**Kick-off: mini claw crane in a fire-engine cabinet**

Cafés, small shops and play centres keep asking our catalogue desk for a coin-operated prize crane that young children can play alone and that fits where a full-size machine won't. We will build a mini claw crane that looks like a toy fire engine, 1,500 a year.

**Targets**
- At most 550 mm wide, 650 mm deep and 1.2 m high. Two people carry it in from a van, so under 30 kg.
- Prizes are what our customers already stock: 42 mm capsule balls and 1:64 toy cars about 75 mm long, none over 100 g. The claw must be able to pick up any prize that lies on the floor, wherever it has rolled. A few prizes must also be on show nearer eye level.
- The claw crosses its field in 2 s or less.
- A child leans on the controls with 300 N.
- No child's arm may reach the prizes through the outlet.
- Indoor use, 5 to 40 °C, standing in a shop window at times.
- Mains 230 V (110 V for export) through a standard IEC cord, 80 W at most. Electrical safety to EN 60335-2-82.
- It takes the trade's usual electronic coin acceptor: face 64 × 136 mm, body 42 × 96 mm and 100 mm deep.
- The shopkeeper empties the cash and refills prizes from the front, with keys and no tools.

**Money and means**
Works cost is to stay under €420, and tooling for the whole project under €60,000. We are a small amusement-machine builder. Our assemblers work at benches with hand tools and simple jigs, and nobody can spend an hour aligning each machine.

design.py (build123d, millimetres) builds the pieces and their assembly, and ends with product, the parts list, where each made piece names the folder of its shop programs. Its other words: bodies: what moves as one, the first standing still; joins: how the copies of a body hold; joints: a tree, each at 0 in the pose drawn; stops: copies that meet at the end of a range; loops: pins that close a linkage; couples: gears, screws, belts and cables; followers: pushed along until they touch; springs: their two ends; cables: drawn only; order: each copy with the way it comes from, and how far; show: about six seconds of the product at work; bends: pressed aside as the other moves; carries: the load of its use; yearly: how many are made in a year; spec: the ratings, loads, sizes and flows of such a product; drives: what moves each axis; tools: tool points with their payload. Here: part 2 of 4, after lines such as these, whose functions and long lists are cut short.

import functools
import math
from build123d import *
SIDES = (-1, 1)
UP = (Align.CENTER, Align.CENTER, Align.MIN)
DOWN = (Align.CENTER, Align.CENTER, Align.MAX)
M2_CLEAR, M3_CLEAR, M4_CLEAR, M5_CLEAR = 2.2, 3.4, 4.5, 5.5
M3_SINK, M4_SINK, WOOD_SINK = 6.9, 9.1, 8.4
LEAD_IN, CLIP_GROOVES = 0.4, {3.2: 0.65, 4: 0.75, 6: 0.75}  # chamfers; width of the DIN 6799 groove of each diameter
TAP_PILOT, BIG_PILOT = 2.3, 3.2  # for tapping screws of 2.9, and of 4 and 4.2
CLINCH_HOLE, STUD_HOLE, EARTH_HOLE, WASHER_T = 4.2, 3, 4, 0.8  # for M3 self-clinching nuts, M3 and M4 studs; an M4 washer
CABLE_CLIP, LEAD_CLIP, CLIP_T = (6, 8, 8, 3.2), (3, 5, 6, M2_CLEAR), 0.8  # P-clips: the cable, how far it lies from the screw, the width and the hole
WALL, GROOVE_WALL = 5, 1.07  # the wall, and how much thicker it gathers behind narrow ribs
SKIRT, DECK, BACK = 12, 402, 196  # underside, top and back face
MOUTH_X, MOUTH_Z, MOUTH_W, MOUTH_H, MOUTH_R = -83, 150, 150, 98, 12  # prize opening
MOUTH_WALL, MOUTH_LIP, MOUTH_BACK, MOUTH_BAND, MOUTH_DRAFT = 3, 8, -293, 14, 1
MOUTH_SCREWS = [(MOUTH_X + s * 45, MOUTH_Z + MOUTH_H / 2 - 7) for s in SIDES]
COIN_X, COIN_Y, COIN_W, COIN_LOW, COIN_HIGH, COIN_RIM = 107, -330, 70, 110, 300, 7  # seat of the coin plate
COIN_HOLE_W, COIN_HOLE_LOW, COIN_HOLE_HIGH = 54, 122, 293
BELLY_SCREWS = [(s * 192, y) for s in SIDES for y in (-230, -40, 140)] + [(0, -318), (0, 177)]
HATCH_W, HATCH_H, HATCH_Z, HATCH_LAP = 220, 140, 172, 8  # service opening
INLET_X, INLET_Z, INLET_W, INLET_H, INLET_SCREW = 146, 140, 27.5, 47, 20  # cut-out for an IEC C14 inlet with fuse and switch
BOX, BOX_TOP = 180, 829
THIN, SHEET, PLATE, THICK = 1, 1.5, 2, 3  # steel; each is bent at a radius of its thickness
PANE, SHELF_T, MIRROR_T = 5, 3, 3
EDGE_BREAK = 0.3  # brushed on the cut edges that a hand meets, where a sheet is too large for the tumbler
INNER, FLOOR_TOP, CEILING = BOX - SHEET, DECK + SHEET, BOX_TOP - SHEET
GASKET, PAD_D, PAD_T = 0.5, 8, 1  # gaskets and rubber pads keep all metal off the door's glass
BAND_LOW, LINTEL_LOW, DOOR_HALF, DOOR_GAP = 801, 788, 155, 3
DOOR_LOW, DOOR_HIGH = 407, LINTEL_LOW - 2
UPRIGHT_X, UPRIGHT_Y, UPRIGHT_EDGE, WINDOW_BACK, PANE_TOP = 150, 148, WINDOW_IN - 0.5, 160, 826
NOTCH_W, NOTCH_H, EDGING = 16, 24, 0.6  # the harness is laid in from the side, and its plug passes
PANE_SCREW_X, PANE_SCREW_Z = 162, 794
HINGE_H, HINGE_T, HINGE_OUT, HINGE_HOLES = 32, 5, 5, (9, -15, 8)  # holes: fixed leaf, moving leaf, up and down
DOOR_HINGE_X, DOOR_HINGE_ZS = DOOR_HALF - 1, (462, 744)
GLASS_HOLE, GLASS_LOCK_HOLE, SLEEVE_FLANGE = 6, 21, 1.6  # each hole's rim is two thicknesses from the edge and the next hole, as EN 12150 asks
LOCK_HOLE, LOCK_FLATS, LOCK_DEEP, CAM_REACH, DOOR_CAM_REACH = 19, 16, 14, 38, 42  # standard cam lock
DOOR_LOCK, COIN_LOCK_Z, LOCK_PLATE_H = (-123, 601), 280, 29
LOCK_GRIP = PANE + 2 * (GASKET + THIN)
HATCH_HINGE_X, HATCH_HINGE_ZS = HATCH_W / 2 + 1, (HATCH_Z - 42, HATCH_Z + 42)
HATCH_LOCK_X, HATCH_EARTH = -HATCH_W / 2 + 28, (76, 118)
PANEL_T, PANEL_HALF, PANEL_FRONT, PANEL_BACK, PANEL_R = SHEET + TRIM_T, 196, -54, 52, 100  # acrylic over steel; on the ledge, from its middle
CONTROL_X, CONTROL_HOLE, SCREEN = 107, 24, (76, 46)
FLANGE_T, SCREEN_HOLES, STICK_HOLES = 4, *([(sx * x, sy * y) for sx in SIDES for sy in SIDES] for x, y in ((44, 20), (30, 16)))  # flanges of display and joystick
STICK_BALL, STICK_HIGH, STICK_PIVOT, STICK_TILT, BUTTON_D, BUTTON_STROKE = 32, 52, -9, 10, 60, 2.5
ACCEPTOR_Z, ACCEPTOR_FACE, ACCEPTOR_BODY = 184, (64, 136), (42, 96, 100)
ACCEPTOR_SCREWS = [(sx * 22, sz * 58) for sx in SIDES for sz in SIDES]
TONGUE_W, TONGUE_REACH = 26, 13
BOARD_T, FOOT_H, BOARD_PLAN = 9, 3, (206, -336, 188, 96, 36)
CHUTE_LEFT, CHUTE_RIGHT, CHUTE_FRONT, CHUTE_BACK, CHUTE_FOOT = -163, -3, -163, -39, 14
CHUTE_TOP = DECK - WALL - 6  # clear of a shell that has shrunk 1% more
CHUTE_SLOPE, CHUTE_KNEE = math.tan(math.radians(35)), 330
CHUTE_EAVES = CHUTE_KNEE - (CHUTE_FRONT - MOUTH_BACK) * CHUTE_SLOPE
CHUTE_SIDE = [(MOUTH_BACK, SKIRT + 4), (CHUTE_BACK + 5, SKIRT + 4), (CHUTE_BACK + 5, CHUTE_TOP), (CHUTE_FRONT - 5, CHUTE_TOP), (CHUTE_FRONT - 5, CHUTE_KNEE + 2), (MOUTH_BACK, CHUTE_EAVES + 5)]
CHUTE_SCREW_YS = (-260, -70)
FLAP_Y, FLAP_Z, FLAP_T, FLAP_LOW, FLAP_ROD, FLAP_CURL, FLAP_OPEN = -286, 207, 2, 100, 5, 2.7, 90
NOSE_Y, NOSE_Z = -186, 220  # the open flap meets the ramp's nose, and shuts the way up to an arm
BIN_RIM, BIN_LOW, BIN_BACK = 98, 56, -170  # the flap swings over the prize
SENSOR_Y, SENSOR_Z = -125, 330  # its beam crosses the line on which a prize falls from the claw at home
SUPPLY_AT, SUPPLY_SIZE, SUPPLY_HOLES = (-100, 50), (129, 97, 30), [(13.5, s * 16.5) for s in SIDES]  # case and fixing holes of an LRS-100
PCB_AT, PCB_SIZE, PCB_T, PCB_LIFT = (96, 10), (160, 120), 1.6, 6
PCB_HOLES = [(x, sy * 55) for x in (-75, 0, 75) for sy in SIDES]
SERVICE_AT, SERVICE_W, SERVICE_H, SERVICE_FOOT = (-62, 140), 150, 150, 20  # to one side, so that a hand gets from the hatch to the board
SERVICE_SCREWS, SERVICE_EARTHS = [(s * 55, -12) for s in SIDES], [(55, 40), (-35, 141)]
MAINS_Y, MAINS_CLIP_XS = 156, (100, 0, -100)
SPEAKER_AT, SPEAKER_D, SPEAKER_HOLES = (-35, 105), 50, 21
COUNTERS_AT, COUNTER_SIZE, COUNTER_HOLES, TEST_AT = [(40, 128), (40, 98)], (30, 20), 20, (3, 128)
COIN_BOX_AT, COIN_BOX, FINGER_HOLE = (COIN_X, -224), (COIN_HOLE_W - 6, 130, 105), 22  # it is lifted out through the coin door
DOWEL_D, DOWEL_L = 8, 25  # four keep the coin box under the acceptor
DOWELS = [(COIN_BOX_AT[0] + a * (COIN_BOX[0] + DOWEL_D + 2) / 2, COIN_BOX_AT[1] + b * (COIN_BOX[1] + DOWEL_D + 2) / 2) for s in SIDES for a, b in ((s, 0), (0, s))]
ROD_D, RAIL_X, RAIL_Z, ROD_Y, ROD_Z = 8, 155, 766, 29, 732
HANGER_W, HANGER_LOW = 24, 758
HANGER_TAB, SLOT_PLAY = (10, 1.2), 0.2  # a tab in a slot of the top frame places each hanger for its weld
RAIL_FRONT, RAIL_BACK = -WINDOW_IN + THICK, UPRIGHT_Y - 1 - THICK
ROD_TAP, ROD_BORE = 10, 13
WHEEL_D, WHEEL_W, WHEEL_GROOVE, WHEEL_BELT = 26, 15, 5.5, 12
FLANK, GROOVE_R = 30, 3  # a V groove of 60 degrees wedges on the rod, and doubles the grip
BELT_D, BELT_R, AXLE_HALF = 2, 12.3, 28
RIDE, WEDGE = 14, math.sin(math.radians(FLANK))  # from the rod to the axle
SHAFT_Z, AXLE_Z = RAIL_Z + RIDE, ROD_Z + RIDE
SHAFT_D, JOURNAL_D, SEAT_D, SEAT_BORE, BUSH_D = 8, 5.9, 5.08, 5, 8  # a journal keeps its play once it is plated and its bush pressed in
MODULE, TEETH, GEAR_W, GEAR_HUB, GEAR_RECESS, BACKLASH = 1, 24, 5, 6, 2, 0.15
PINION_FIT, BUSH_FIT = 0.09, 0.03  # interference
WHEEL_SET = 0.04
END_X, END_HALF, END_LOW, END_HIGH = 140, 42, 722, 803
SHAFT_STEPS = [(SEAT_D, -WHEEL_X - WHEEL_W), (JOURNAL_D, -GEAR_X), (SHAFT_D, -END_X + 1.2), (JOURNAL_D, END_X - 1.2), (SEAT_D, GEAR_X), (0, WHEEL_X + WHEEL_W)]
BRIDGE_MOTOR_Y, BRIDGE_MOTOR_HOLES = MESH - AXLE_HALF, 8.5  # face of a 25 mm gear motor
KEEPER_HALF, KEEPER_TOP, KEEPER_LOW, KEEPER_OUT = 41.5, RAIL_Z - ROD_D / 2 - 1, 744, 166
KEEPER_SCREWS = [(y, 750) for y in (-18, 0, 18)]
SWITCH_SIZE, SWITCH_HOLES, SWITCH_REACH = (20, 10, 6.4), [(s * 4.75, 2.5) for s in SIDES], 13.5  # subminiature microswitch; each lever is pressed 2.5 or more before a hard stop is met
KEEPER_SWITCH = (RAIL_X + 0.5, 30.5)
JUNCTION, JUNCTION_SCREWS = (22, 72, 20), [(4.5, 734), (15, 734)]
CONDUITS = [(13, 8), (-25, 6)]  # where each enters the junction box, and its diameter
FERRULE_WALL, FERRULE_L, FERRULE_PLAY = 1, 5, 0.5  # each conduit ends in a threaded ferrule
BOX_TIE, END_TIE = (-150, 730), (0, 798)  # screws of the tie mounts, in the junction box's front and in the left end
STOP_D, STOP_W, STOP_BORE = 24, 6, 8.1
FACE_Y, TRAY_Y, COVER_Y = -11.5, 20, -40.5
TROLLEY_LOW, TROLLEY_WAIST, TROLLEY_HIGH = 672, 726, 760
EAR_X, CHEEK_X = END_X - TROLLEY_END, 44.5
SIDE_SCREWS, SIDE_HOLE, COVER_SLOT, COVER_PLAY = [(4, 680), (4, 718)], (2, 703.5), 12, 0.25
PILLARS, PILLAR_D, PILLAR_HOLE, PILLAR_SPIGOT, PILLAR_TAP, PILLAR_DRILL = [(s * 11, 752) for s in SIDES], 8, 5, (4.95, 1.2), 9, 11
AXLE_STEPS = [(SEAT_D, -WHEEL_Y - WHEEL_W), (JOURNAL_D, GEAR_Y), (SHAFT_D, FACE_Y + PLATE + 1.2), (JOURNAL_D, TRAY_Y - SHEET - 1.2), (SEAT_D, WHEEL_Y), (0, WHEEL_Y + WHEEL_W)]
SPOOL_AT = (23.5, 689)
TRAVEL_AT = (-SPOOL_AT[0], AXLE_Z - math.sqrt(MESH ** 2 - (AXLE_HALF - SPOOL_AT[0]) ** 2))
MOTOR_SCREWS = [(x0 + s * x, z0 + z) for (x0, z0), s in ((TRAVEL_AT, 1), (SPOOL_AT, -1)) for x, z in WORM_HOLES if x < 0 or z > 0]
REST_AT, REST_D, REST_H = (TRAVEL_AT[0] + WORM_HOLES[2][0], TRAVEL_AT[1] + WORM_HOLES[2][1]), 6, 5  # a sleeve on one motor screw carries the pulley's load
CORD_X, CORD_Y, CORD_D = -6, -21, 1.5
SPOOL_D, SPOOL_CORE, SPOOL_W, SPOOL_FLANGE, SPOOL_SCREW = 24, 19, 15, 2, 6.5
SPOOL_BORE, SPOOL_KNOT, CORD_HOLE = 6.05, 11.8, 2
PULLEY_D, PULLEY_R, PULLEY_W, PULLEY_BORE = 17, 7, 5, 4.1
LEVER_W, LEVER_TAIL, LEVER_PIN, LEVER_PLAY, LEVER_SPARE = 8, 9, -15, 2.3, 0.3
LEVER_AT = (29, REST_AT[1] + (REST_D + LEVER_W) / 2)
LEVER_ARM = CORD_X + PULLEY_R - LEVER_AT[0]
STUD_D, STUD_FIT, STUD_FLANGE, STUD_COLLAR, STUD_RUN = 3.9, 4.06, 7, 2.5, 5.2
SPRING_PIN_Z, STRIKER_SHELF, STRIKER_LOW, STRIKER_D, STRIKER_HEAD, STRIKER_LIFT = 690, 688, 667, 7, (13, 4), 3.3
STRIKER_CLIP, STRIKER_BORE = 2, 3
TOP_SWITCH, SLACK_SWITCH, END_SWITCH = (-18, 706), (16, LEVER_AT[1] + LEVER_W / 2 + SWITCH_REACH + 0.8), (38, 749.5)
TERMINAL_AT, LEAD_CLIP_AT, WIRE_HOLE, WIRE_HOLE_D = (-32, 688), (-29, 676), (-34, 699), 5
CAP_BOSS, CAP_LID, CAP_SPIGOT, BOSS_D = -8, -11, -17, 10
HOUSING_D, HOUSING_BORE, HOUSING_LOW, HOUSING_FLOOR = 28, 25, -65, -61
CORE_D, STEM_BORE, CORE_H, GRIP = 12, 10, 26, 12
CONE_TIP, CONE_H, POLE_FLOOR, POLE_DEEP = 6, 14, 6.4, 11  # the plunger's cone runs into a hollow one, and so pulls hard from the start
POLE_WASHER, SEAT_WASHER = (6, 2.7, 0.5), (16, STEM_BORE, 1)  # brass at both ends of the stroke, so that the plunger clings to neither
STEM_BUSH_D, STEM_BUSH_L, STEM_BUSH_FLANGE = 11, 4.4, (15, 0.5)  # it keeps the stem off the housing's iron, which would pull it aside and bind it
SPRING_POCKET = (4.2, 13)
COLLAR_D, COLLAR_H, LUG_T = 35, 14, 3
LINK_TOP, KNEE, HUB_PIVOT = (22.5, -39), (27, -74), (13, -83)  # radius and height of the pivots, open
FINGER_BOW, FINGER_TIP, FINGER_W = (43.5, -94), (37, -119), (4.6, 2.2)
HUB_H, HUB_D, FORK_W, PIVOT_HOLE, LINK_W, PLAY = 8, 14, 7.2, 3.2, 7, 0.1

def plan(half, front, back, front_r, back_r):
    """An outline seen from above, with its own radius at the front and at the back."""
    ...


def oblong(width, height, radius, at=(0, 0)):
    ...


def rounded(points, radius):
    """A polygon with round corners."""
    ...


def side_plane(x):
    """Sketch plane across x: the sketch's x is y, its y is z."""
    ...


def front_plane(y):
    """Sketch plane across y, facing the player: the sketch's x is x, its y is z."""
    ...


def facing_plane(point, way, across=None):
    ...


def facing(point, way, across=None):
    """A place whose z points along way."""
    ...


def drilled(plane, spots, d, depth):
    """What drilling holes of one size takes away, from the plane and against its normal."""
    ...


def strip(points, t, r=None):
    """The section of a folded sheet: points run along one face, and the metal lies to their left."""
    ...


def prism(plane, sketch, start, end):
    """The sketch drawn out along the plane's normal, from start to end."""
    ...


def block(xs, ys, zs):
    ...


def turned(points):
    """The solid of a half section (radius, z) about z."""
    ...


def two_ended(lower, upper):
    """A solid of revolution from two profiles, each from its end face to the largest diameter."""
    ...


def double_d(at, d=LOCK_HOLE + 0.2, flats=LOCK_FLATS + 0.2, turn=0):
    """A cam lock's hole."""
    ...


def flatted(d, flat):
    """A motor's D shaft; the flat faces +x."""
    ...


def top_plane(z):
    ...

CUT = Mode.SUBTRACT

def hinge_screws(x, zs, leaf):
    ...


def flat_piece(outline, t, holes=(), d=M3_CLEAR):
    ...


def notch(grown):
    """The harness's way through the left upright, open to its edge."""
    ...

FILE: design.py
def edge_wrap(under, t):
    """A round-ended U over the door's edge, so far under the lock's head; the lock is the z axis."""
    edge, r = DOOR_HALF - DOOR_GAP + DOOR_LOCK[0] + GASKET + THIN - under, LOCK_PLATE_H / 2
    with BuildPart() as p:
        add(prism(Plane.XZ, strip([(2 * r, -under), (-edge, -under), (-edge, under - LOCK_GRIP), (2 * r, under - LOCK_GRIP)], t), -r, r))
        with BuildSketch():
            SlotCenterPoint((-edge, 0), (0, 0), LOCK_PLATE_H)
            add(double_d((0, 0)), mode=CUT)
        extrude(amount=-LOCK_GRIP, mode=Mode.INTERSECT)
    return p.part


def make_lock_plate():
    """It folds round the glass's edge and takes the lock's flats in both legs, so that the lock cannot turn."""
    return edge_wrap(0, THIN)


def make_rail_hanger():
    """z is its thickness; the rail's screw sinks into the top face."""
    with BuildPart() as p:
        with BuildSketch():
            add(oblong(HANGER_W, CEILING - HANGER_LOW, 0, (0, (CEILING + HANGER_LOW) / 2 - RAIL_Z)))
            with Locations((0, CEILING - RAIL_Z)):
                Rectangle(*HANGER_TAB, align=(Align.CENTER, Align.MIN))
        extrude(amount=-THICK)
        with Locations(Plane.XY):
            CounterSinkHole(M3_CLEAR / 2, M3_SINK / 2, counter_sink_angle=90)
        add(drilled(Plane.XY, [(s * (PANE_SCREW_X - RAIL_X), PANE_SCREW_Z - RAIL_Z) for s in SIDES], 3, THICK), mode=CUT)
    return p.part


# ======================================================================== Inside the base
BOARD_PILOTS = ([(x, y) for x in (CHUTE_LEFT - 10, CHUTE_RIGHT + 10) for y in CHUTE_SCREW_YS], [(PCB_AT[0] + x, PCB_AT[1] + y) for x, y in PCB_HOLES],
                [(SERVICE_AT[0] + x, SERVICE_AT[1] + y) for x, y in SERVICE_SCREWS], [(x, MAINS_Y - CABLE_CLIP[1]) for x in MAINS_CLIP_XS])
SUPPLY_SCREWS = [(SUPPLY_AT[0] + x, SUPPLY_AT[1] + y) for x, y in SUPPLY_HOLES]
BOARD_SINKS = [(BELLY_SCREWS, M4_CLEAR, WOOD_SINK), (SUPPLY_SCREWS, M3_CLEAR, M3_SINK)]
BOARD_VENTS, VENT_D, WOOD_PILOT = [(-150 + 20 * k, 109) for k in range(12)], 10, 2


def make_bottom_board():
    with BuildPart() as p:
        extrude(top_plane(FOOT_H) * plan(*BOARD_PLAN), BOARD_T)
        for spots, d, sink in BOARD_SINKS:
            with Locations(*[facing((*spot, FOOT_H), (0, 0, -1)) for spot in spots]):
                CounterSinkHole(d / 2, sink / 2, counter_sink_angle=90)
        add([drilled(top_plane(SKIRT), spots, d, BOARD_T) for spots, d in [(sum(BOARD_PILOTS, []), WOOD_PILOT), (BOARD_VENTS, VENT_D), (DOWELS, DOWEL_D)]], mode=CUT)
    return p.part


def chute_side(side):
    x = CHUTE_RIGHT if side > 0 else CHUTE_LEFT
    with BuildPart() as p:
        add(prism(side_plane(x), rounded(CHUTE_SIDE, 0), min(0, side * THIN), max(0, side * THIN)))
        foot = [(x, SKIRT + 6), (x, SKIRT), (x + side * (CHUTE_FOOT + 1), SKIRT)]
        add(prism(Plane.XZ, strip(foot[::side], THIN), 45, 280))
        add(drilled(top_plane(SKIRT + THIN), [(x + side * 10, y) for y in CHUTE_SCREW_YS], M3_CLEAR, THIN), mode=CUT)
        add(drilled(side_plane(x + 2), [(FLAP_Y, FLAP_Z)], FLAP_ROD + 0.2, 4), mode=CUT)
        if side > 0:
            add(drilled(side_plane(x + 2), [(SENSOR_Y, SENSOR_Z)], 12.2, 4), mode=CUT)
    return p.part


def make_chute_left():
    return chute_side(-1)


def make_chute_right():
    return chute_side(1)


def across_chute(points):
    """A folded sheet between the chute's walls."""
    return prism(Plane.YZ, strip(points, THIN), CHUTE_LEFT, CHUTE_RIGHT)


def on_ramp(y):
    return NOSE_Z + (y - NOSE_Y) * CHUTE_SLOPE


def make_chute_ramp():
    with BuildPart() as p:
        add(across_chute([(NOSE_Y, FLAP_Z + FLAP_CURL + FLAP_T), (NOSE_Y, NOSE_Z), (CHUTE_BACK, on_ramp(CHUTE_BACK)), (CHUTE_BACK, CHUTE_TOP)]))
    return p.part


def make_prize_bin():
    with BuildPart() as p:
        add(across_chute([(MOUTH_BACK, BIN_RIM), (MOUTH_BACK, BIN_LOW), (BIN_BACK, BIN_LOW), (BIN_BACK, math.floor(on_ramp(BIN_BACK - THIN)))]))
    return p.part


def make_chute_front():
    """Its lower edge stays behind the mouth's band."""
    with BuildPart() as p:
        add(across_chute([(CHUTE_FRONT, CHUTE_TOP), (CHUTE_FRONT, CHUTE_KNEE), (MOUTH_BACK, CHUTE_EAVES), (MOUTH_BACK, MOUTH_Z + MOUTH_H / 2 - MOUTH_BAND + 2)]))
        add(drilled(front_plane(MOUTH_BACK), MOUTH_SCREWS, CLINCH_HOLE, THIN), mode=CUT)
    return p.part


FLAP_WRAP = 270


def make_prize_flap():
    """Its top edge is curled round the rod, which is the x axis."""
    with BuildPart() as p:
        with BuildSketch(Plane.YZ):
            Circle(FLAP_CURL + FLAP_T)
            Circle(FLAP_CURL, mode=CUT)
            Rectangle(10, 10, align=(Align.MIN, Align.MAX), mode=CUT)
        with BuildSketch(Plane.YZ):
            with Locations((FLAP_CURL, 0)):
                Rectangle(FLAP_T, FLAP_Z - FLAP_LOW, align=(Align.MIN, Align.MAX))
        extrude(amount=(CHUTE_RIGHT - CHUTE_LEFT) / 2 - 1, both=True)
    return p.part


FLAP_ROD_HALF, FLAP_CLIP = (CHUTE_RIGHT - CHUTE_LEFT) / 2 + 4.5, (CHUTE_RIGHT - CHUTE_LEFT) / 2 + THIN + 0.2


def clip_groove(size, z, way=1):
    """What the groove of a DIN 6799 clip takes from a shaft."""
    return turned([(size / 2, z), (size, z), (size, z + way * CLIP_GROOVES[size]), (size / 2, z + way * CLIP_GROOVES[size])])


def make_flap_rod():
    with BuildPart() as p:
        Cylinder(FLAP_ROD / 2, 2 * FLAP_ROD_HALF)
        chamfer(p.edges().filter_by(GeomType.CIRCLE), LEAD_IN)
        add([clip_groove(4, s * FLAP_CLIP, s) for s in SIDES], mode=CUT)
    return p.part


def make_coin_box():
    """Left wall, floor and ends; a finger lifts it by the hole in its front."""
    w, d, h = COIN_BOX
    left, right, relief = -w / 2, w / 2 - THIN, 3 * THIN
    with BuildPart() as p:
        add(prism(Plane.XY, strip([(right, d / 2), (left, d / 2), (left, -d / 2), (right, -d / 2)], THIN), relief, h))
        add(prism(Plane.XZ, strip([(left, h), (left, 0), (right, 0)], THIN), -d / 2 + relief, d / 2 - relief))
        # The corners close to less than a coin's thickness
        add(block((left + relief, right), (-d / 2, d / 2), (0, THIN)))
        add([block((left + relief, right), (s * d / 2, s * (d / 2 - THIN)), (THIN + 0.5, h)) for s in SIDES])
        add(drilled(front_plane(-d / 2), [(0, h - FINGER_HOLE)], FINGER_HOLE, THIN), mode=CUT)
    return p.part


def make_coin_box_side():
    _, d, h = COIN_BOX
    with BuildPart() as p:
        extrude(oblong(d, h, 1, (0, h / 2)), THIN)
    return p.part


def make_coin_plate():
    with BuildPart() as p:
        add(prism(front_plane(COIN_Y), oblong(COIN_W, COIN_HIGH - COIN_LOW, 6, (COIN_X, (COIN_LOW + COIN_HIGH) / 2)), 0, SHEET))
        add([prism(front_plane(COIN_Y), s, 0, SHEET) for s in (double_d((COIN_X, COIN_LOCK_Z), turn=90), oblong(ACCEPTOR_BODY[0] + 1, ACCEPTOR_BODY[1] + 1, 0, (COIN_X, ACCEPTOR_Z + 4)))], mode=CUT)
        add(drilled(front_plane(COIN_Y - SHEET), [(COIN_X + x, ACCEPTOR_Z + z) for x, z in ACCEPTOR_SCREWS], M3_CLEAR, SHEET), mode=CUT)
        # A slanting tongue hooks behind the shell
        root = COIN_HOLE_LOW + WALL + 0.6
        add(block((COIN_X - TONGUE_W / 2 - 2, COIN_X + TONGUE_W / 2 + 2), (COIN_Y - 5, COIN_Y + 5), (COIN_LOW - 1, root + 4)), mode=CUT)
        add(prism(Plane.YZ, strip([(COIN_Y - SHEET, root + 6), (COIN_Y - SHEET, root + SHEET), (COIN_Y + TONGUE_REACH, root - TONGUE_REACH)], SHEET), COIN_X - TONGUE_W / 2, COIN_X + TONGUE_W / 2))
    return p.part


def make_hatch(edge_break=EDGE_BREAK):
    """Seen from behind: x runs toward the hinges, y up, z outward."""
    with BuildSketch() as s:
        add(oblong(HATCH_W + HATCH_LAP, HATCH_H + 2 * HATCH_LAP, 5, (-HATCH_LAP / 2, HATCH_Z)))
        add(double_d((HATCH_LOCK_X, HATCH_Z)), mode=CUT)
        with Locations(HATCH_EARTH):
            Circle(EARTH_HOLE / 2, mode=CUT)
        with Locations((10, HATCH_Z)):
            with GridLocations(46, 12, 2, 9):
                SlotOverall(36, 4, mode=CUT)
    with BuildPart() as p:
        add(flat_piece(s.sketch, SHEET, hinge_screws(HATCH_HINGE_X, HATCH_HINGE_ZS, 1), M4_CLEAR))
        if edge_break:
            chamfer(p.edges().filter_by(Plane.XY).filter_by(lambda e: not e.is_closed), edge_break)
    return p.part


def make_hinge_packer():
    return flat_piece(oblong(22, HINGE_H, 1, (12, 0)), SHEET, hinge_screws(0, [0], 0), M4_CLEAR)


def make_service_panel():
    with BuildPart() as p:
        add(prism(Plane.YZ, strip([(-SERVICE_FOOT, 0), (0, 0), (0, SERVICE_H)], SHEET), -SERVICE_W / 2, SERVICE_W / 2))
        with BuildSketch(Plane.XZ):
            with Locations(*COUNTERS_AT):
                Rectangle(COUNTER_SIZE[0] + 0.5, COUNTER_SIZE[1] + 0.5)
            with Locations(TEST_AT):
                Circle(3.6)
            with Locations(SPEAKER_AT):
                with GridLocations(7, 0, 5, 1):
                    SlotOverall(30, 3.5, rotation=90)
        extrude(amount=SHEET, mode=CUT)
        add([drilled(front_plane(-SHEET), SERVICE_TAPS, CLINCH_HOLE, SHEET), drilled(front_plane(-SHEET), SERVICE_EARTHS, EARTH_HOLE, SHEET), drilled(top_plane(SHEET), SERVICE_SCREWS, M3_CLEAR, SHEET)], mode=CUT)
    return p.part


SERVICE_TAPS = [(x + s * COUNTER_HOLES, z) for x, z in COUNTERS_AT for s in SIDES] + [(SPEAKER_AT[0] + s * SPEAKER_HOLES, SPEAKER_AT[1] + s * SPEAKER_HOLES) for s in SIDES]


def make_main_board():
    return flat_piece(oblong(*PCB_SIZE, 0), PCB_T, PCB_HOLES, 3.2)


# ======================================================================== Gantry
def rod(length):
    with BuildPart() as p:
        Cylinder(ROD_D / 2, length, align=UP)
        for plane in (top_plane(length), -Plane.XY):
            add([drilled(plane, [(0, 0)], 3, ROD_TAP), drilled(plane, [(0, 0)], 2.5, ROD_BORE)], mode=CUT)
    return p.part


def make_rail():
    return rod(RAIL_BACK - RAIL_FRONT)


def make_bridge_rod():
    return rod(2 * END_X)


def make_rail_stop():
    with BuildPart() as p:
        Cylinder(STOP_D / 2, STOP_W, align=UP)
        Hole(STOP_BORE / 2)
        add(drilled(side_plane(STOP_D / 2), [(0, STOP_W / 2)], 3, STOP_D / 2), mode=CUT)
    return p.part


def shaft_profile(steps, lead=LEAD_IN):
    """Radius and z along a stepped shaft; each step gives the diameter from its z on."""
    points = [(steps[0][0] / 2 - lead, steps[0][1])]
    for (d, a), (_, b) in zip(steps, steps[1:]):
        points += [(d / 2, a + lead * (a == steps[0][1])), (d / 2, b - lead * (b == steps[-1][1]))]
    return points + [(steps[-2][0] / 2 - lead, steps[-1][1])]


def shaft(steps):
    """Its ends are knurled for the wheels and the gear."""
    with BuildPart() as p:
        add(turned([(0, steps[0][1]), *shaft_profile(steps), (0, steps[-1][1])]))
    return p.part


def make_bridge_shaft():
    return shaft(SHAFT_STEPS)


def make_trolley_axle():
    return shaft(AXLE_STEPS)


def grooved(d, width, bore, grooves):
    """A wheel with grooves: the radius and z of the centre of each one's floor, the floor's own radius, and the lean of its flanks."""
    with BuildPart() as p:
        with BuildSketch(Plane.XZ):
            Polygon((bore / 2, 0), (d / 2, 0), (d / 2, width), (bore / 2, width), align=None)
            for r, z, size, lean in grooves:
                with Locations((r, z)):
                    Circle(size, mode=CUT)
                    flanks = [Vector(out, s * size).rotate(Axis.Z, s * lean) for s, out in ((-1, 0), (-1, 5), (1, 5), (1, 0))]
                    Polygon(*[(v.X, v.Y) for v in flanks], align=None, mode=CUT)
        revolve(axis=Axis.Z)
    return p.part


WHEEL_GROOVES = [(RIDE - (ROD_D / 2 - WHEEL_SET - GROOVE_R) / WEDGE, WHEEL_GROOVE, GROOVE_R, FLANK), (BELT_R, WHEEL_BELT, BELT_D / 2, 0)]
PULLEY_GROOVES = [(PULLEY_R - CORD_D / 2 + 1, PULLEY_W / 2, 1, 0)]


def make_wheel():
    return grooved(WHEEL_D, WHEEL_W, SEAT_BORE, WHEEL_GROOVES)


def make_pulley():
    return grooved(PULLEY_D, PULLEY_W, PULLEY_BORE, PULLEY_GROOVES)


def gear_outline():
    pitch = MODULE * TEETH / 2
    base, root, tip = pitch * math.cos(math.radians(20)), pitch - 1.25 * MODULE, pitch + MODULE
    involute = lambda r: math.sqrt((r / base) ** 2 - 1) - math.acos(base / r)
    half = lambda r: (math.pi * MODULE - BACKLASH) / 4 / pitch + involute(pitch) - involute(max(r, base))
    polar = lambda r, a: (r * math.cos(a), r * math.sin(a))
    radii, step = [base + (tip - base) * k / 4 for k in range(5)], 2 * math.pi / TEETH
    with BuildSketch() as s:
        with BuildLine():
            for a in (k * step for k in range(TEETH)):
                for side in SIDES:
                    Line(polar(root, a + side * half(root)), polar(base, a + side * half(base)))
                    Spline(*[polar(r, a + side * half(r)) for r in radii])
                ThreePointArc(polar(tip, a - half(tip)), polar(tip, a), polar(tip, a + half(tip)))
                ThreePointArc(polar(root, a + half(root)), polar(root, a + step / 2), polar(root, a + step - half(root)))
        make_face()
    return s.sketch


def gear(bore):
    """Rim, web and hub of one wall; a tooth points along +x."""
    edge = (GEAR_HUB - GEAR_W) / 2
    with BuildPart() as p:
        add(prism(Plane.XY, gear_outline(), edge, GEAR_HUB - edge))
        add(turned([(0, 0), (4.9, 0), (5, 2), (5, 4), (4.9, GEAR_HUB), (0, GEAR_HUB)]))
        for z, out in ((GEAR_RECESS, -1), (GEAR_HUB - GEAR_RECESS, 1)):
            add(turned([(5, z), (9, z), (9.1, z + GEAR_RECESS * out), (4.9, z + GEAR_RECESS * out)]), mode=CUT)
        add(prism(Plane.XY, bore, 0, GEAR_HUB), mode=CUT)
    return p.part


def make_axle_gear():
    with BuildSketch() as s:
        Circle(SEAT_BORE / 2)
    return gear(s.sketch)


def make_bridge_pinion():
    return gear(flatted(4 - PINION_FIT, 3.5 - PINION_FIT))


def make_trolley_pinion():
    return gear(flatted(6 - PINION_FIT, 5.5 - PINION_FIT))


def end_plate(driven):
    """x is the bridge's y, y the height."""
    with BuildPart() as p:
        add(prism(Plane.XY, oblong(2 * END_HALF, END_HIGH - END_LOW, 2, (0, (END_HIGH + END_LOW) / 2)), 0, PLATE))
        holes = [([(s * AXLE_HALF, SHAFT_Z) for s in SIDES], BUSH_D), ([(s * ROD_Y, ROD_Z) for s in SIDES] + KEEPER_SCREWS, M3_CLEAR)]
        if driven:
            holes += [([(BRIDGE_MOTOR_Y, SHAFT_Z)], 7.2), ([(BRIDGE_MOTOR_Y, SHAFT_Z + s * BRIDGE_MOTOR_HOLES) for s in SIDES] + JUNCTION_SCREWS + [END_TIE], M3_CLEAR), ([(16, 764)], 5)]
        add([drilled(top_plane(PLATE), spots, d, PLATE) for spots, d in holes], mode=CUT)
    return p.part


def make_left_end():
    return end_plate(True)


def make_right_end():
    return end_plate(False)


def make_keeper():
    """It runs under the rail, so that the bridge cannot jump off, and carries the limit switches."""
    x = END_X + PLATE
    with BuildPart() as p:
        add(prism(Plane.XZ, strip([(KEEPER_OUT, KEEPER_TOP), (x, KEEPER_TOP), (x, KEEPER_LOW)], SHEET), -KEEPER_HALF, KEEPER_HALF))
        add(drilled(side_plane(x + SHEET), KEEPER_SCREWS, CLINCH_HOLE, SHEET), mode=CUT)
        add(drilled(top_plane(KEEPER_TOP), [(KEEPER_SWITCH[0] + a, s * (KEEPER_SWITCH[1] + b)) for a, b in SWITCH_HOLES for s in SIDES], 2, SHEET), mode=CUT)
    return p.part


def ferrule_hole(conduit):
    return conduit + 2 * FERRULE_WALL + FERRULE_PLAY


def make_junction_box():
    w, length, h = JUNCTION
    wall, mid = -END_X - PLATE, -END_X - PLATE - w / 2
    with BuildPart() as p:
        add(prism(Plane.XZ, strip([(wall - w, END_LOW + h), (wall - w, END_LOW), (mid, END_LOW)], SHEET), -length / 2 + 4, length / 2 - 4))
        add(prism(Plane.XZ, strip([(mid, END_LOW), (wall, END_LOW), (wall, END_LOW + h)], SHEET), -20, 20))
        add(prism(Plane.YZ, strip([(-length / 2, END_LOW + h), (-length / 2, END_LOW), (length / 2, END_LOW), (length / 2, END_LOW + h)], SHEET), wall - w + 4, wall - 4))
        add(block((wall - w, wall - w + SHEET), (-length / 2, length / 2), (END_LOW + 4, END_LOW + h)))
        add([drilled(top_plane(END_LOW + SHEET), [(mid, y)], d, SHEET) for y, d in [*[(y, ferrule_hole(d)) for y, d in CONDUITS], (-6, 2)]], mode=CUT)
        add([drilled(side_plane(wall), JUNCTION_SCREWS, CLINCH_HOLE, SHEET), drilled(front_plane(-length / 2), [BOX_TIE], M3_CLEAR, SHEET)], mode=CUT)
    return p.part


# ======================================================================== Trolley
def switch_place(at, way, rear=False):
    """A microswitch on the chassis: the middle of its base, and the way (x, z) that its lever faces."""
    normal = Vector(0, 1 if rear else -1, 0)
    return Plane((at[0], FACE_Y + PLATE * rear, at[1]), x_dir=Vector(way[0], 0, way[1]).cross(normal), z_dir=normal).location

SLACK_SWITCH_PLACE = switch_place(SLACK_SWITCH, (0, -1)) * Pos(Z=SWITCH_SIZE[2]) * Rot(Y=180)  # turned over, so that its tip lies over the end that rises
TROLLEY_SWITCHES = [*[switch_place((s * END_SWITCH[0], END_SWITCH[1]), (s, 0), True) for s in SIDES], switch_place(TOP_SWITCH, (0, -1)), SLACK_SWITCH_PLACE]
TROLLEY_SWITCH_HOLES = [((place * Pos(*hole)).position.X, (place * Pos(*hole)).position.Z) for place in TROLLEY_SWITCHES for hole in SWITCH_HOLES]
STOP_PIN = (LEVER_AT[0] + LEVER_PIN, LEVER_AT[1] + (LEVER_PLAY - LEVER_SPARE) / 2)
SPRING_X = LEVER_AT[0] + LEVER_TAIL


def side_holes(d):
    return drilled(side_plane(60), SIDE_SCREWS, d, 120)


def make_trolley_chassis():
    with BuildPart() as p:
        add(prism(Plane.XY, strip([(-CHEEK_X, 10), (-CHEEK_X, FACE_Y), (CHEEK_X, FACE_Y), (CHEEK_X, 10)], PLATE), TROLLEY_LOW, TROLLEY_WAIST))
        add(block((-CHEEK_X + 5, CHEEK_X - 5), (FACE_Y, FACE_Y + PLATE), (TROLLEY_WAIST, TROLLEY_WAIST + 2)))
        add(prism(front_plane(FACE_Y), oblong(2 * EAR_X, TROLLEY_HIGH - TROLLEY_WAIST - 2, 2, (0, (TROLLEY_HIGH + TROLLEY_WAIST + 2) / 2)), -PLATE, 0))
        # Shelf for the striker
        add(block((CORD_X - 9, CORD_X + 9), (FACE_Y, FACE_Y + PLATE), (TROLLEY_LOW, STRIKER_SHELF + 3.5)), mode=CUT)
        add(prism(Plane.YZ, strip([(CORD_Y - 6.5, STRIKER_SHELF - PLATE), (FACE_Y + PLATE, STRIKER_SHELF - PLATE), (FACE_Y + PLATE, STRIKER_SHELF + 5)], PLATE), CORD_X - 7, CORD_X + 7))
        holes = [([(s * AXLE_HALF, AXLE_Z) for s in SIDES], BUSH_D), ([SPOOL_AT, TRAVEL_AT], 8.2), ([*MOTOR_SCREWS, REST_AT], M3_CLEAR), ([LEVER_AT], 4), ([WIRE_HOLE], WIRE_HOLE_D),
                 (PILLARS, PILLAR_HOLE), (TROLLEY_SWITCH_HOLES + [TERMINAL_AT, LEAD_CLIP_AT, STOP_PIN, (SPRING_X, SPRING_PIN_Z)], 2)]
        add([drilled(front_plane(FACE_Y), spots, d, PLATE) for spots, d in holes], mode=CUT)
        add([drilled(top_plane(STRIKER_SHELF), [(CORD_X, CORD_Y)], STRIKER_D + 0.2, PLATE), side_holes(CLINCH_HOLE), drilled(side_plane(PLATE - CHEEK_X), [SIDE_HOLE], ferrule_hole(CONDUITS[1][1]), PLATE)], mode=CUT)
    return p.part


def make_trolley_back():
    """x is the trolley's x, y the height; the pillars' spigots keep its bushes in line with those of the chassis."""
    top = TROLLEY_HIGH - 1
    with BuildPart() as p:
        extrude(oblong(2 * CHEEK_X - 1, top - TROLLEY_LOW, 3, (0, (top + TROLLEY_LOW) / 2)), SHEET)
        add([drilled(top_plane(SHEET), spots, d, SHEET) for spots, d in (([(s * AXLE_HALF, AXLE_Z) for s in SIDES], BUSH_D), (PILLARS, PILLAR_HOLE))], mode=CUT)
    return p.part


PILLAR_HALF = (TRAY_Y - SHEET - FACE_Y - PLATE) / 2
PILLAR_END = PILLAR_HALF + PILLAR_SPIGOT[1]
PILLAR_NOSE = [(PILLAR_SPIGOT[0] / 2 - 0.3, PILLAR_END), (PILLAR_SPIGOT[0] / 2, PILLAR_END - 0.3), (PILLAR_SPIGOT[0] / 2, PILLAR_HALF), (PILLAR_D / 2, PILLAR_HALF)]


def make_trolley_pillar():
    with BuildPart() as p:
        add(two_ended([(r, -z) for r, z in PILLAR_NOSE], PILLAR_NOSE))
        for plane in (facing_plane((0, 0, s * PILLAR_END), (0, 0, s)) for s in SIDES):
            add([drilled(plane, [(0, 0)], 3, PILLAR_TAP), drilled(plane, [(0, 0)], 2.5, PILLAR_DRILL)], mode=CUT)
    return p.part


COVER_HALF = CHEEK_X + COVER_PLAY + THIN


def make_trolley_cover():
    """A slot lets it slide off past the conduit, with the trolley wired."""
    with BuildPart() as p:
        add(prism(Plane.XY, strip([(-COVER_HALF, TRAY_Y), (-COVER_HALF, COVER_Y), (COVER_HALF, COVER_Y), (COVER_HALF, TRAY_Y)], THIN), TROLLEY_LOW, TROLLEY_WAIST + 1))
        add(prism(front_plane(COVER_Y), oblong(2 * COVER_HALF - 6, 60, 3, (0, TROLLEY_HIGH - 30)), -THIN, 0))
        add(side_holes(M3_CLEAR), mode=CUT)
        with BuildSketch(side_plane(-COVER_HALF)):
            SlotCenterPoint((TRAY_Y, SIDE_HOLE[1]), SIDE_HOLE, COVER_SLOT)
        extrude(amount=THIN, mode=CUT)
    return p.part


def make_slack_lever():
    with BuildSketch() as s:
        SlotCenterPoint(((LEVER_ARM + LEVER_TAIL) / 2, 0), (LEVER_TAIL, 0), LEVER_W)
        Circle(5.5)
        with Locations((LEVER_PIN, 0)):
            Circle(4.5)
        for x, d in ((0, 6), (LEVER_ARM, 4), (LEVER_TAIL, 2), (LEVER_PIN, 2 + LEVER_PLAY + LEVER_SPARE)):
            with Locations((x, 0)):
                Circle(d / 2, mode=CUT)
    with BuildPart() as p:
        extrude(s.sketch, PLATE)
    return p.part


STUD_GROOVE = STUD_COLLAR + STUD_RUN
STUD_END = STUD_GROOVE + 2
STUD_FOOT = [(STUD_FIT / 2 - 0.2, -PLATE), (STUD_FIT / 2, 0.2 - PLATE), (STUD_FIT / 2, 0), (STUD_FLANGE / 2, 0)]
STUD_PIN = [(STUD_D / 2 - LEAD_IN, STUD_END), (STUD_D / 2, STUD_END - LEAD_IN), (STUD_D / 2, STUD_COLLAR), (STUD_FLANGE / 2, STUD_COLLAR)]


def make_pivot_stud():
    with BuildPart() as p:
        add(two_ended(STUD_FOOT, STUD_PIN))
        add(clip_groove(3.2, STUD_GROOVE), mode=CUT)
    return p.part


def make_spool():
    with BuildPart() as p:
        Cylinder(SPOOL_D / 2, SPOOL_W, align=UP)
        add(turned([(SPOOL_CORE / 2, SPOOL_FLANGE), (SPOOL_D, SPOOL_FLANGE), (SPOOL_D, SPOOL_W - SPOOL_FLANGE), (SPOOL_CORE / 2, SPOOL_W - SPOOL_FLANGE)]), mode=CUT)
        Hole(SPOOL_BORE / 2)
        add(drilled(side_plane(SPOOL_D / 2), [(0, SPOOL_SCREW)], 3, SPOOL_D / 2), mode=CUT)
        add(drilled(facing_plane((0, SPOOL_D / 2, SPOOL_KNOT), (0, 1, 0)), [(0, 0)], CORD_HOLE, SPOOL_D / 2), mode=CUT)  # the cord is knotted in the bore
    return p.part


STRIKER_SHANK = [(STRIKER_D / 2 - LEAD_IN, 0), (STRIKER_D / 2, LEAD_IN), (STRIKER_D / 2, STRIKER_SHELF - STRIKER_LOW), (STRIKER_HEAD[0] / 2, STRIKER_SHELF - STRIKER_LOW)]
STRIKER_TOP = STRIKER_SHANK[-1][1] + STRIKER_HEAD[1]


def make_striker():
    with BuildPart() as p:
        add(two_ended(STRIKER_SHANK, [(STRIKER_HEAD[0] / 2, STRIKER_TOP)]))
        Hole(STRIKER_BORE / 2)
        add(clip_groove(6, STRIKER_CLIP), mode=CUT)
    return p.part


def coil_spring(outer, wire, length):
    with BuildPart() as p:
        Cylinder(outer / 2, length, align=UP)
        Hole(outer / 2 - wire)
    return p.part


# Outer diameter, wire and fitted length
STRIKER_SPRING = (9, 0.6, STRIKER_SHELF - PLATE - STRIKER_LOW - STRIKER_CLIP - 0.7)
LEVER_SPRING = (4, 0.6, LEVER_AT[1] - SPRING_PIN_Z - 2)
CLAW_SPRING = (3.8, 0.3, GRIP + SPRING_POCKET[1])


def make_striker_spring():
    return coil_spring(*STRIKER_SPRING)


def make_lever_spring():
    return coil_spring(*LEVER_SPRING)


def make_claw_spring():
    return coil_spring(*CLAW_SPRING)


# ======================================================================== Claw
CAP_SCREW_Z, LEAD_AT = (CAP_LID + CAP_SPIGOT) / 2, (0, 9)
STEM_BUSH_TOP = HOUSING_FLOOR + STEM_BUSH_FLANGE[1]
CORE_LOW, STEM_END = STEM_BUSH_TOP + SEAT_WASHER[2], HUB_PIVOT[1] + HUB_H / 2
CORE_TOP = CORE_LOW + CORE_H
POLE_SEAT = CORE_TOP + GRIP + POLE_WASHER[2]
POLE_END = POLE_SEAT - POLE_DEEP
STEM_D, COLLAR_BORE, SPIGOT_R = STEM_BORE - PLAY, HOUSING_D + PLAY, (HOUSING_BORE - PLAY) / 2
HOUSING_NOSE = [(HOUSING_D / 2 - 1, HOUSING_LOW), (HOUSING_D / 2, HOUSING_LOW + 1)]
CAP_TOP = [(BOSS_D / 2 - LEAD_IN, 0), (BOSS_D / 2, -LEAD_IN), (BOSS_D / 2, CAP_BOSS), (HOUSING_D / 2 - LEAD_IN, CAP_BOSS), (HOUSING_D / 2, CAP_BOSS - LEAD_IN)]
CAP_POLE = [(CORE_D / 2 - 0.2, POLE_END), (CORE_D / 2, POLE_END + 0.2), (CORE_D / 2, CAP_SPIGOT), (SPIGOT_R - LEAD_IN, CAP_SPIGOT), (SPIGOT_R, CAP_SPIGOT + LEAD_IN), (SPIGOT_R, CAP_LID), (HOUSING_D / 2, CAP_LID)]
POLE_HOLLOW = [(POLE_FLOOR / 2 + POLE_DEEP * (CORE_D - CONE_TIP) / 2 / CONE_H, POLE_END), (POLE_FLOOR / 2, POLE_SEAT)]
PLUNGER_STEM = [(STEM_D / 2 - LEAD_IN, STEM_END), (STEM_D / 2, STEM_END + LEAD_IN), (STEM_D / 2, CORE_LOW), (CORE_D / 2, CORE_LOW)]
PLUNGER_CONE = [(CONE_TIP / 2, CORE_TOP), (CORE_D / 2, CORE_TOP - CONE_H)]
CAP_TAP, CAP_DRILL, STEM_TAP, STEM_DRILL = 7, 9, 9, 12
KNOT_HOLE, LEAD_HOLE = 4.5, WIRE_HOLE_D
LUG_END, FORK_END, FORK_ROOT, ARM_BLEND = LINK_TOP[0] + 4, HUB_PIVOT[0] + 4, 7.5, 2


def cap_screw_holes(d, depth):
    return [drilled(facing_plane((s * HOUSING_D / 2, 0, CAP_SCREW_Z), (s, 0, 0)), [(0, 0)], d, depth) for s in SIDES]


def make_claw_housing():
    with BuildPart() as p:
        add(two_ended(HOUSING_NOSE, [(HOUSING_D / 2, CAP_LID)]))
        Hole(STEM_BUSH_D / 2)
        add([drilled(top_plane(CAP_LID), [(0, 0)], HOUSING_BORE, CAP_LID - HOUSING_FLOOR), *cap_screw_holes(M3_CLEAR, 3)], mode=CUT)
    return p.part


def make_claw_cap():
    """Lid and fixed pole of the solenoid; the cord goes down its boss and is knotted in the cross hole."""
    with BuildPart() as p:
        add(two_ended(CAP_POLE, CAP_TOP))
        add(turned([(0, POLE_END), *POLE_HOLLOW, (0, POLE_SEAT)]), mode=CUT)
        add([*cap_screw_holes(3, CAP_TAP), *cap_screw_holes(2.5, CAP_DRILL), drilled(top_plane(CAP_BOSS), [LEAD_AT], LEAD_HOLE, CAP_BOSS - CAP_SPIGOT)], mode=CUT)
        add([drilled(Plane.XY, [(0, 0)], CORD_HOLE, KNOT_HOLE), drilled(side_plane(BOSS_D / 2), [(0, -KNOT_HOLE)], KNOT_HOLE, BOSS_D)], mode=CUT)
    return p.part


def make_plunger():
    with BuildPart() as p:
        add(two_ended(PLUNGER_STEM, PLUNGER_CONE))
        under = facing_plane((0, 0, STEM_END), (0, 0, -1))
        add([drilled(top_plane(CORE_TOP), [(0, 0)], *SPRING_POCKET), drilled(under, [(0, 0)], 4, STEM_TAP), drilled(under, [(0, 0)], 3.3, STEM_DRILL)], mode=CUT)
    return p.part


def pivot_holes(radius, z):
    return [drilled(front_plane(-6), [(radius, z)], PIVOT_HOLE, 12).rotate(Axis.Z, a) for a in (0, 120, 240)]


def spider(d, reach, width):
    """A hub with three arms."""
    with BuildSketch() as s:
        Circle(d / 2)
        with PolarLocations(0, 3):
            Rectangle(reach, width, align=(Align.MIN, Align.CENTER))
        fillet(s.vertices().filter_by(lambda v: math.hypot(v.X, v.Y) < d / 2 + 0.1 and abs(v.Y) > 0.1), ARM_BLEND)
    return s.sketch


def hub_outline():
    with BuildSketch() as s:
        add(spider(HUB_D, FORK_END, FORK_W))
        with PolarLocations(FORK_END, 3):
            SlotOverall(2 * (FORK_END - FORK_ROOT), LUG_T + 2 * PLAY, mode=CUT)
    return s.sketch


def make_claw_collar():
    with BuildPart() as p:
        extrude(spider(COLLAR_D, LUG_END, LUG_T), COLLAR_H / 2, both=True)
        Hole(COLLAR_BORE / 2)
        add([*pivot_holes(LINK_TOP[0], 0), drilled(facing_plane((-COLLAR_D / 2, 0, 0), (-1, 0, 0)), [(0, 0)], 3, 6)], mode=CUT)
    return p.part


def make_claw_hub():
    with BuildPart() as p:
        extrude(hub_outline(), HUB_H / 2, both=True)
        with Locations(facing((0, 0, -HUB_H / 2), (0, 0, -1))):
            CounterSinkHole(M4_CLEAR / 2, M4_SINK / 2, counter_sink_angle=90)
        add(pivot_holes(HUB_PIVOT[0], 0), mode=CUT)
    return p.part


def make_finger():
    """x is the radius from the claw's axis, y the height."""
    root, tip = FINGER_W
    with BuildSketch() as s:
        with BuildLine():
            middle = Edge.make_three_point_arc(KNEE, FINGER_BOW, FINGER_TIP)
            edges = [[middle @ t + (middle % t).rotate(Axis.Z, side * 90) * (root + (tip - root) * t) / 2 for t in (0, 0.5, 1)] for side in SIDES]
            for edge in edges:
                ThreePointArc(*edge)
            Line(edges[0][0], edges[1][0])
            ThreePointArc(edges[0][2], middle @ 1 + (middle % 1) * tip / 2, edges[1][2])
        make_face()
        SlotCenterPoint(tuple((a + b) / 2 for a, b in zip(KNEE, HUB_PIVOT)), KNEE, LINK_W)
    return flat_piece(s.sketch, LUG_T, [KNEE, HUB_PIVOT], PIVOT_HOLE)


def make_link():
    with BuildSketch() as s:
        SlotCenterPoint(tuple((a + b) / 2 for a, b in zip(KNEE, LINK_TOP)), KNEE, LINK_W)
    return flat_piece(s.sketch, THIN, [KNEE, LINK_TOP], 3.1)


# ======================================================================== Bought parts
HEADS = {("button", 3): (5.7, 1.65), ("button", 4): (7.6, 2.2), ("button", 5): (9.5, 2.75), ("pan", 2): (4, 1.6), ("pan", 2.9): (5.5, 2.4), ("pan", 4.2): (8, 3.5)}


@functools.cache
def screw(kind, d, length):
    with BuildPart() as p:
        point = 0.8 * d if d in (2.9, 4.2) or kind == "wood" else 0.12 * d
        if kind in ("sunk", "wood"):
            head = (2.24 if kind == "sunk" else 2) * d
            add(turned([(0, 0), (head / 2, 0), (d / 2, (d - head) / 2), (d / 2, point - length), (d / 2 - min(point, 0.4 * d), -length), (0, -length)]))
            top = 0
        elif kind == "set":
            add(turned([(0, 0), (d / 2, 0), (d / 2, point - length), (d / 2 - point, -length), (0, -length)]))
            top = 0
        else:
            head, top = HEADS[kind, d]
            with BuildSketch(Plane.XZ):
                with BuildLine():
                    Polyline((head / 4, top), (0, top), (0, -length), (d / 2 - min(point, 0.4 * d), -length), (d / 2, point - length), (d / 2, 0), (head / 2, 0), (head / 2, top / 5))
                    RadiusArc((head / 2, top / 5), (head / 4, top), -0.45 * head)
                make_face()
            revolve(axis=Axis.Z)
        with BuildSketch(top_plane(top)):
            if kind in ("pan", "wood"):
                Rectangle(0.9 * d, 0.25 * d)
                Rectangle(0.25 * d, 0.9 * d)
            else:
                RegularPolygon(0.3 * d, 6)
        extrude(amount=-0.35 * d, mode=CUT)
    return p.part


def ring(outer, bore, length):
    with BuildPart() as p:
        Cylinder(outer / 2, length, align=UP)
        if bore:
            Hole(bore / 2)
    return p.part


def necked_pin(length, neck):
    """A DIN 1469 pin; a spring's loop hangs in its neck."""
    return turned([(0, 0), (1, 0), (1, neck - 0.7), (0.6, neck - 0.7), (0.6, neck + 0.7), (1, neck + 0.7), (1, length), (0, length)])


def bushing(hole, sheet, wall=1.2):
    r = hole / 2
    return turned([(r - wall, 1), (r + wall, 1), (r + wall, 0), (r + 0.02, 0), (r + 0.02, -sheet), (r - wall, -sheet)])


def edging():
    face = front_plane(UPRIGHT_Y)
    return solid(prism(face, notch(0), -SHEET, 0), prism(face, notch(2), 0, EDGING), less=[prism(face, notch(-EDGING), -SHEET, EDGING), block((-2 * BOX, -UPRIGHT_EDGE), (0, BOX), (DECK, BOX_TOP))])


def p_clip(d, reach, width, hole):
    """Its screw is the z axis; the cable runs along x."""
    axis = side_plane(width / 2), [(reach, d / 2 + CLIP_T)]
    return solid(drilled(*axis, d + 2 * CLIP_T, width), block((-width / 2, width / 2), (-width / 2, reach), (0, 2 * CLIP_T)), less=[drilled(*axis, d, width), post(hole, 0, 2 * CLIP_T)])


def ferrule(conduit):
    """It is crimped on a conduit's end; its flange lies on z = 0."""
    bore, r = conduit / 2, conduit / 2 + FERRULE_WALL
    return turned([(bore, 1.5), (r + 1.5, 1.5), (r + 1.5, 0), (r, 0), (r, -FERRULE_L), (bore, -FERRULE_L)])


def ferrule_nut(conduit):
    return nut(conduit + 5, conduit + 2 * FERRULE_WALL, 2.5)


def tie_mount():
    return solid(block((-4, 4), (-3, 3), (0, 5)), less=[post(TAP_PILOT, 0, 5), *[block((s * 2.2, s * 3.2), (-3, 3), (1, 4)) for s in SIDES]])


def coach_bolt():
    """A plain head, and a square neck."""
    with BuildPart() as p:
        with BuildSketch(Plane.XZ):
            with BuildLine():
                Polyline((0, 1.8), (0, -10), (1.5, -10), (1.5, 0), (3.5, 0), (3.5, 0.4))
                TangentArc((0, 1.8), (3.5, 0.4), tangent=(1, 0))
            make_face()
        revolve(axis=Axis.Z)
        Box(3.1, 3.1, 2.5, align=DOWN)
    return p.part


def nut(flats, bore, high):
    with BuildPart() as p:
        with BuildSketch():
            RegularPolygon(flats / 2, 6, major_radius=False, rotation=30)
            Circle(bore / 2, mode=CUT)
        extrude(amount=high)
    return p.part


def e_clip(groove, outer, t):
    with BuildPart() as p:
        add(ring(outer, groove, t))
        add(block((0, outer), (-0.42 * groove, 0.42 * groove), (0, t)), mode=CUT)
    return p.part


def solid(*shapes, less=()):
    """A bought unit's outside, from simple shapes."""
    with BuildPart() as p:
        add(list(shapes))
        if less:
            add(list(less), mode=CUT)
    return p.part


def post(d, start, end, at=(0, 0)):
    return drilled(top_plane(end), [at], d, end - start)


def ball(d, z=0):
    with BuildPart() as p:
        with Locations((0, 0, z)):
            Sphere(d / 2)
    return p.part


def hinge_leaf(moving):
    """The pin is the z axis; the leaves lie on y = HINGE_OUT."""
    half, third, knuckle, side = HINGE_H / 2, HINGE_H / 6, 4.5, -1 if moving else 1
    leaf = block((side * 1, side * (22 if moving else 25)), (HINGE_OUT - HINGE_T, HINGE_OUT), (-half, half))
    holes = drilled(front_plane(HINGE_OUT - HINGE_T), [(HINGE_HOLES[moving], s * HINGE_HOLES[2]) for s in SIDES], 4, HINGE_T)
    if moving:
        return solid(solid(leaf, less=[post(2 * knuckle + 0.4, -half, half)]), post(2 * knuckle, -third + 0.1, third - 0.1), block((-6, 0), (1, 4.4), (-third + 0.1, third - 0.1)), less=[holes, post(4.1, -half, half)])
    return solid(solid(leaf, post(2 * knuckle, -half, half), less=[post(2 * knuckle + 0.4, -third, third)]), post(4, -half, half), less=[holes])


def lock_body():
    """The panel's outer face is z = 0; the cam points along -x when locked."""
    return solid(turned([(0, 0), (11.5, 0), (11.5, 2), (9.5, 4), (0, 4)]), prism(Plane.XY, double_d((0, 0), LOCK_HOLE, LOCK_FLATS), -LOCK_DEEP, 0), less=[post(12.1, -LOCK_DEEP, 4), post(14.1, 2, 4)])


def lock_barrel():
    return solid(post(12, -LOCK_DEEP - 0.1, 2.1), post(14, 2.1, 4), block((-4, 4), (-4, 4), (-LOCK_DEEP - 0.1 - SHEET, -LOCK_DEEP)), less=[block((-0.9, 0.9), (-4, 4), (-3, 4)), post(4, -LOCK_DEEP - 2, -LOCK_DEEP + 6)])


def lock_cam(behind, reach):
    """It is cranked to pass behind what lies so far under the lock's head."""
    low, high = -LOCK_DEEP - 0.1, -behind - 0.6
    with BuildPart() as p:
        add(prism(Plane.XZ, strip([(9, low), (-15, low), (-19, high), (-reach - 1, high)], SHEET), -9, 9))
        with BuildSketch():
            add(oblong(reach + 8, 16, 6, (4 - reach / 2, 0)))
            Rectangle(8.1, 8.1, mode=CUT)
        extrude(amount=-20, mode=Mode.INTERSECT)
    return p.part


def hinge_gasket():
    return flat_piece(oblong(20, HINGE_H, 0, (-12, 0)), GASKET, hinge_screws(0, [0], 1), M4_CLEAR)


def door_glass():
    """Arrissed and drilled, then toughened."""
    with BuildPart() as p:
        add(prism(front_plane(-INNER), oblong(2 * (DOOR_HALF - DOOR_GAP), DOOR_HIGH - DOOR_LOW, 2, (0, (DOOR_HIGH + DOOR_LOW) / 2)), -PANE, 0))
        chamfer([edge for face in p.faces().filter_by(Axis.Y) for edge in face.edges()], GASKET)
        add([drilled(front_plane(-INNER), hinge_screws(DOOR_HINGE_X, DOOR_HINGE_ZS, 1), GLASS_HOLE, PANE), drilled(front_plane(-INNER), [DOOR_LOCK], GLASS_LOCK_HOLE, PANE)], mode=CUT)
    return p.part


def flange(width, height, holes):
    """It lies under the control panel; the control plate's top face is z = 0."""
    return solid(prism(top_plane(-PANEL_T), oblong(width, height, 4), -FLANGE_T, 0), less=[drilled(top_plane(-PANEL_T), holes, M3_CLEAR, FLANGE_T)])


def display():
    return solid(flange(98, 50, SCREEN_HOLES), prism(top_plane(-PANEL_T), oblong(*SCREEN, 0), 0, 1))


def stick_body():
    """Four microswitches lie in the case."""
    return solid(flange(72, 46, STICK_HOLES), block((-23, 23), (-23, 23), (-PANEL_T - 26, -PANEL_T)), *[block((s * 8, s * 22), (-5, 5), (-PANEL_T - 32, -PANEL_T - 26)) for s in SIDES],
                 less=[post(CONTROL_HOLE, -PANEL_T - 3, 0), ball(14.1, STICK_PIVOT - 5), turned([(0, STICK_PIVOT - 5), (4.2, STICK_PIVOT - 5), (8, -PANEL_T), (0, -PANEL_T)])])


def stick():
    return solid(ball(14, STICK_PIVOT - 5), post(8, STICK_PIVOT - 5, STICK_HIGH - 22), post(6, STICK_HIGH - 22, STICK_HIGH - 10))


def stick_bezel():
    return solid(turned([(0, 2.5), (24, 2.5), (27, 1), (27, 0), (CONTROL_HOLE / 2, 0), (CONTROL_HOLE / 2, -PANEL_T - 3), (0, -PANEL_T - 3)]), less=[post(16, -10, 3)])


def stick_ball():
    """A pear on a sleeve."""
    r, foot, neck = STICK_BALL / 2, STICK_HIGH - 44, STICK_HIGH - 27
    cheek = Vector(0, STICK_HIGH) + Vector(r, 0).rotate(Axis.Z, -18)
    with BuildPart() as p:
        with BuildSketch(Plane.XZ):
            with BuildLine():
                Polyline((0, STICK_HIGH + r), (0, foot), (6, foot), (6, neck), (8, neck), cheek)
                ThreePointArc(cheek, (r, STICK_HIGH), (0, STICK_HIGH + r))
            make_face()
        revolve(axis=Axis.Z)
        add([post(8.2, 0, STICK_HIGH - 22), post(6, 0, STICK_HIGH - 8)], mode=CUT)
    return p.part


def button_body():
    r = BUTTON_D / 2
    return solid(turned([(0, 12 - BUTTON_STROKE), (r - 3, 12 - BUTTON_STROKE), (r - 3, 15), (r + 1, 15), (r, 6), (r - 4, 0), (CONTROL_HOLE / 2, 0), (CONTROL_HOLE / 2, -24), (0, -24)]), block((-9, 9), (-5, 5), (-44, -24)), less=[post(10.2, -12, 12)])


def button_cap():
    with BuildPart() as p:
        r = BUTTON_D / 2 - 3.15
        with BuildSketch(Plane.XZ):
            with BuildLine():
                Polyline((0, 31), (0, -6), (5, -6), (5, 12), (r, 12), (r, 17))
                Spline((r, 17), (0, 31), tangents=[(0, 1), (-1, 0)])
            make_face()
        revolve(axis=Axis.Z)
    return p.part


def acceptor():
    """The coin plate's face is y = 0."""
    (w, h), (bw, bh, deep) = ACCEPTOR_FACE, ACCEPTOR_BODY
    face = [prism(Plane.XZ, oblong(w, h, 4), 0, 3), block((-23, 23), (-6, -3), (-52, 52)), drilled(front_plane(-9), [(-5, 33)], 34, 4), drilled(front_plane(-13), [(-10, 0)], 12, 8), block((-17, 17), (-14, -5), (-52, -40))]
    face += [block((4 - w / 2, w / 2 - 4), (-9, -3), (-h / 2, 3 - h / 2))]
    cuts = [block((-6.5, -3.5), (-10, 20), (18, 48)), block((2, 6), (-7, 15), (-38, -8)), block((-14, 14), (-12, 10), (-48, -36)), block((-2, 2), (55, 90), (-bh / 2, -bh / 2 + 14))]
    cuts += [*[prism(Plane.XZ, oblong(3.3, 3.3, 0, spot), 0, 3) for spot in ACCEPTOR_SCREWS], *[prism(Plane.XZ, oblong(9, 4, 0.5, (16, z)), 5, 6) for z in (13, 19)]]
    return solid(*face, block((-bw / 2, bw / 2), (0, deep), (4 - bh / 2, 4 + bh / 2)), less=cuts)


def supply():
    """Its terminals lie under their cover, at the -x end."""
    x, y, z = SUPPLY_SIZE
    vents = [block((-35 + 8 * k, -31 + 8 * k), (-35, 35), (z - 1, z)) for k in range(12)]
    return solid(block((-x / 2, x / 2), (-y / 2, y / 2), (0, z)), less=[block((-x / 2, -x / 2 + 14), (-36, 36), (16, 25)), *vents, drilled(top_plane(4), SUPPLY_HOLES, 3, 4)])


def inlet():
    return solid(prism(Plane.XY, oblong(50, 58, 6), 0, 2.5), prism(Plane.XY, oblong(INLET_W, INLET_H, 3.5), -22, 0), block((-9, 9), (8, 21), (2, 6)),
                 less=[block((-12, 12), (-21, -4), (-13, 3)), drilled(top_plane(3), [(s * INLET_SCREW, 0) for s in SIDES], M3_CLEAR, 4)])


def speaker():
    return solid(prism(Plane.XY, oblong(SPEAKER_D + 2, SPEAKER_D + 2, 5), 0, 2), turned([(0, 2), (23, 2), (14, 13), (16, 13), (16, 23), (0, 23)]), less=[drilled(top_plane(2), [(a * SPEAKER_HOLES, b * SPEAKER_HOLES) for a in SIDES for b in SIDES], M3_CLEAR, 2)])
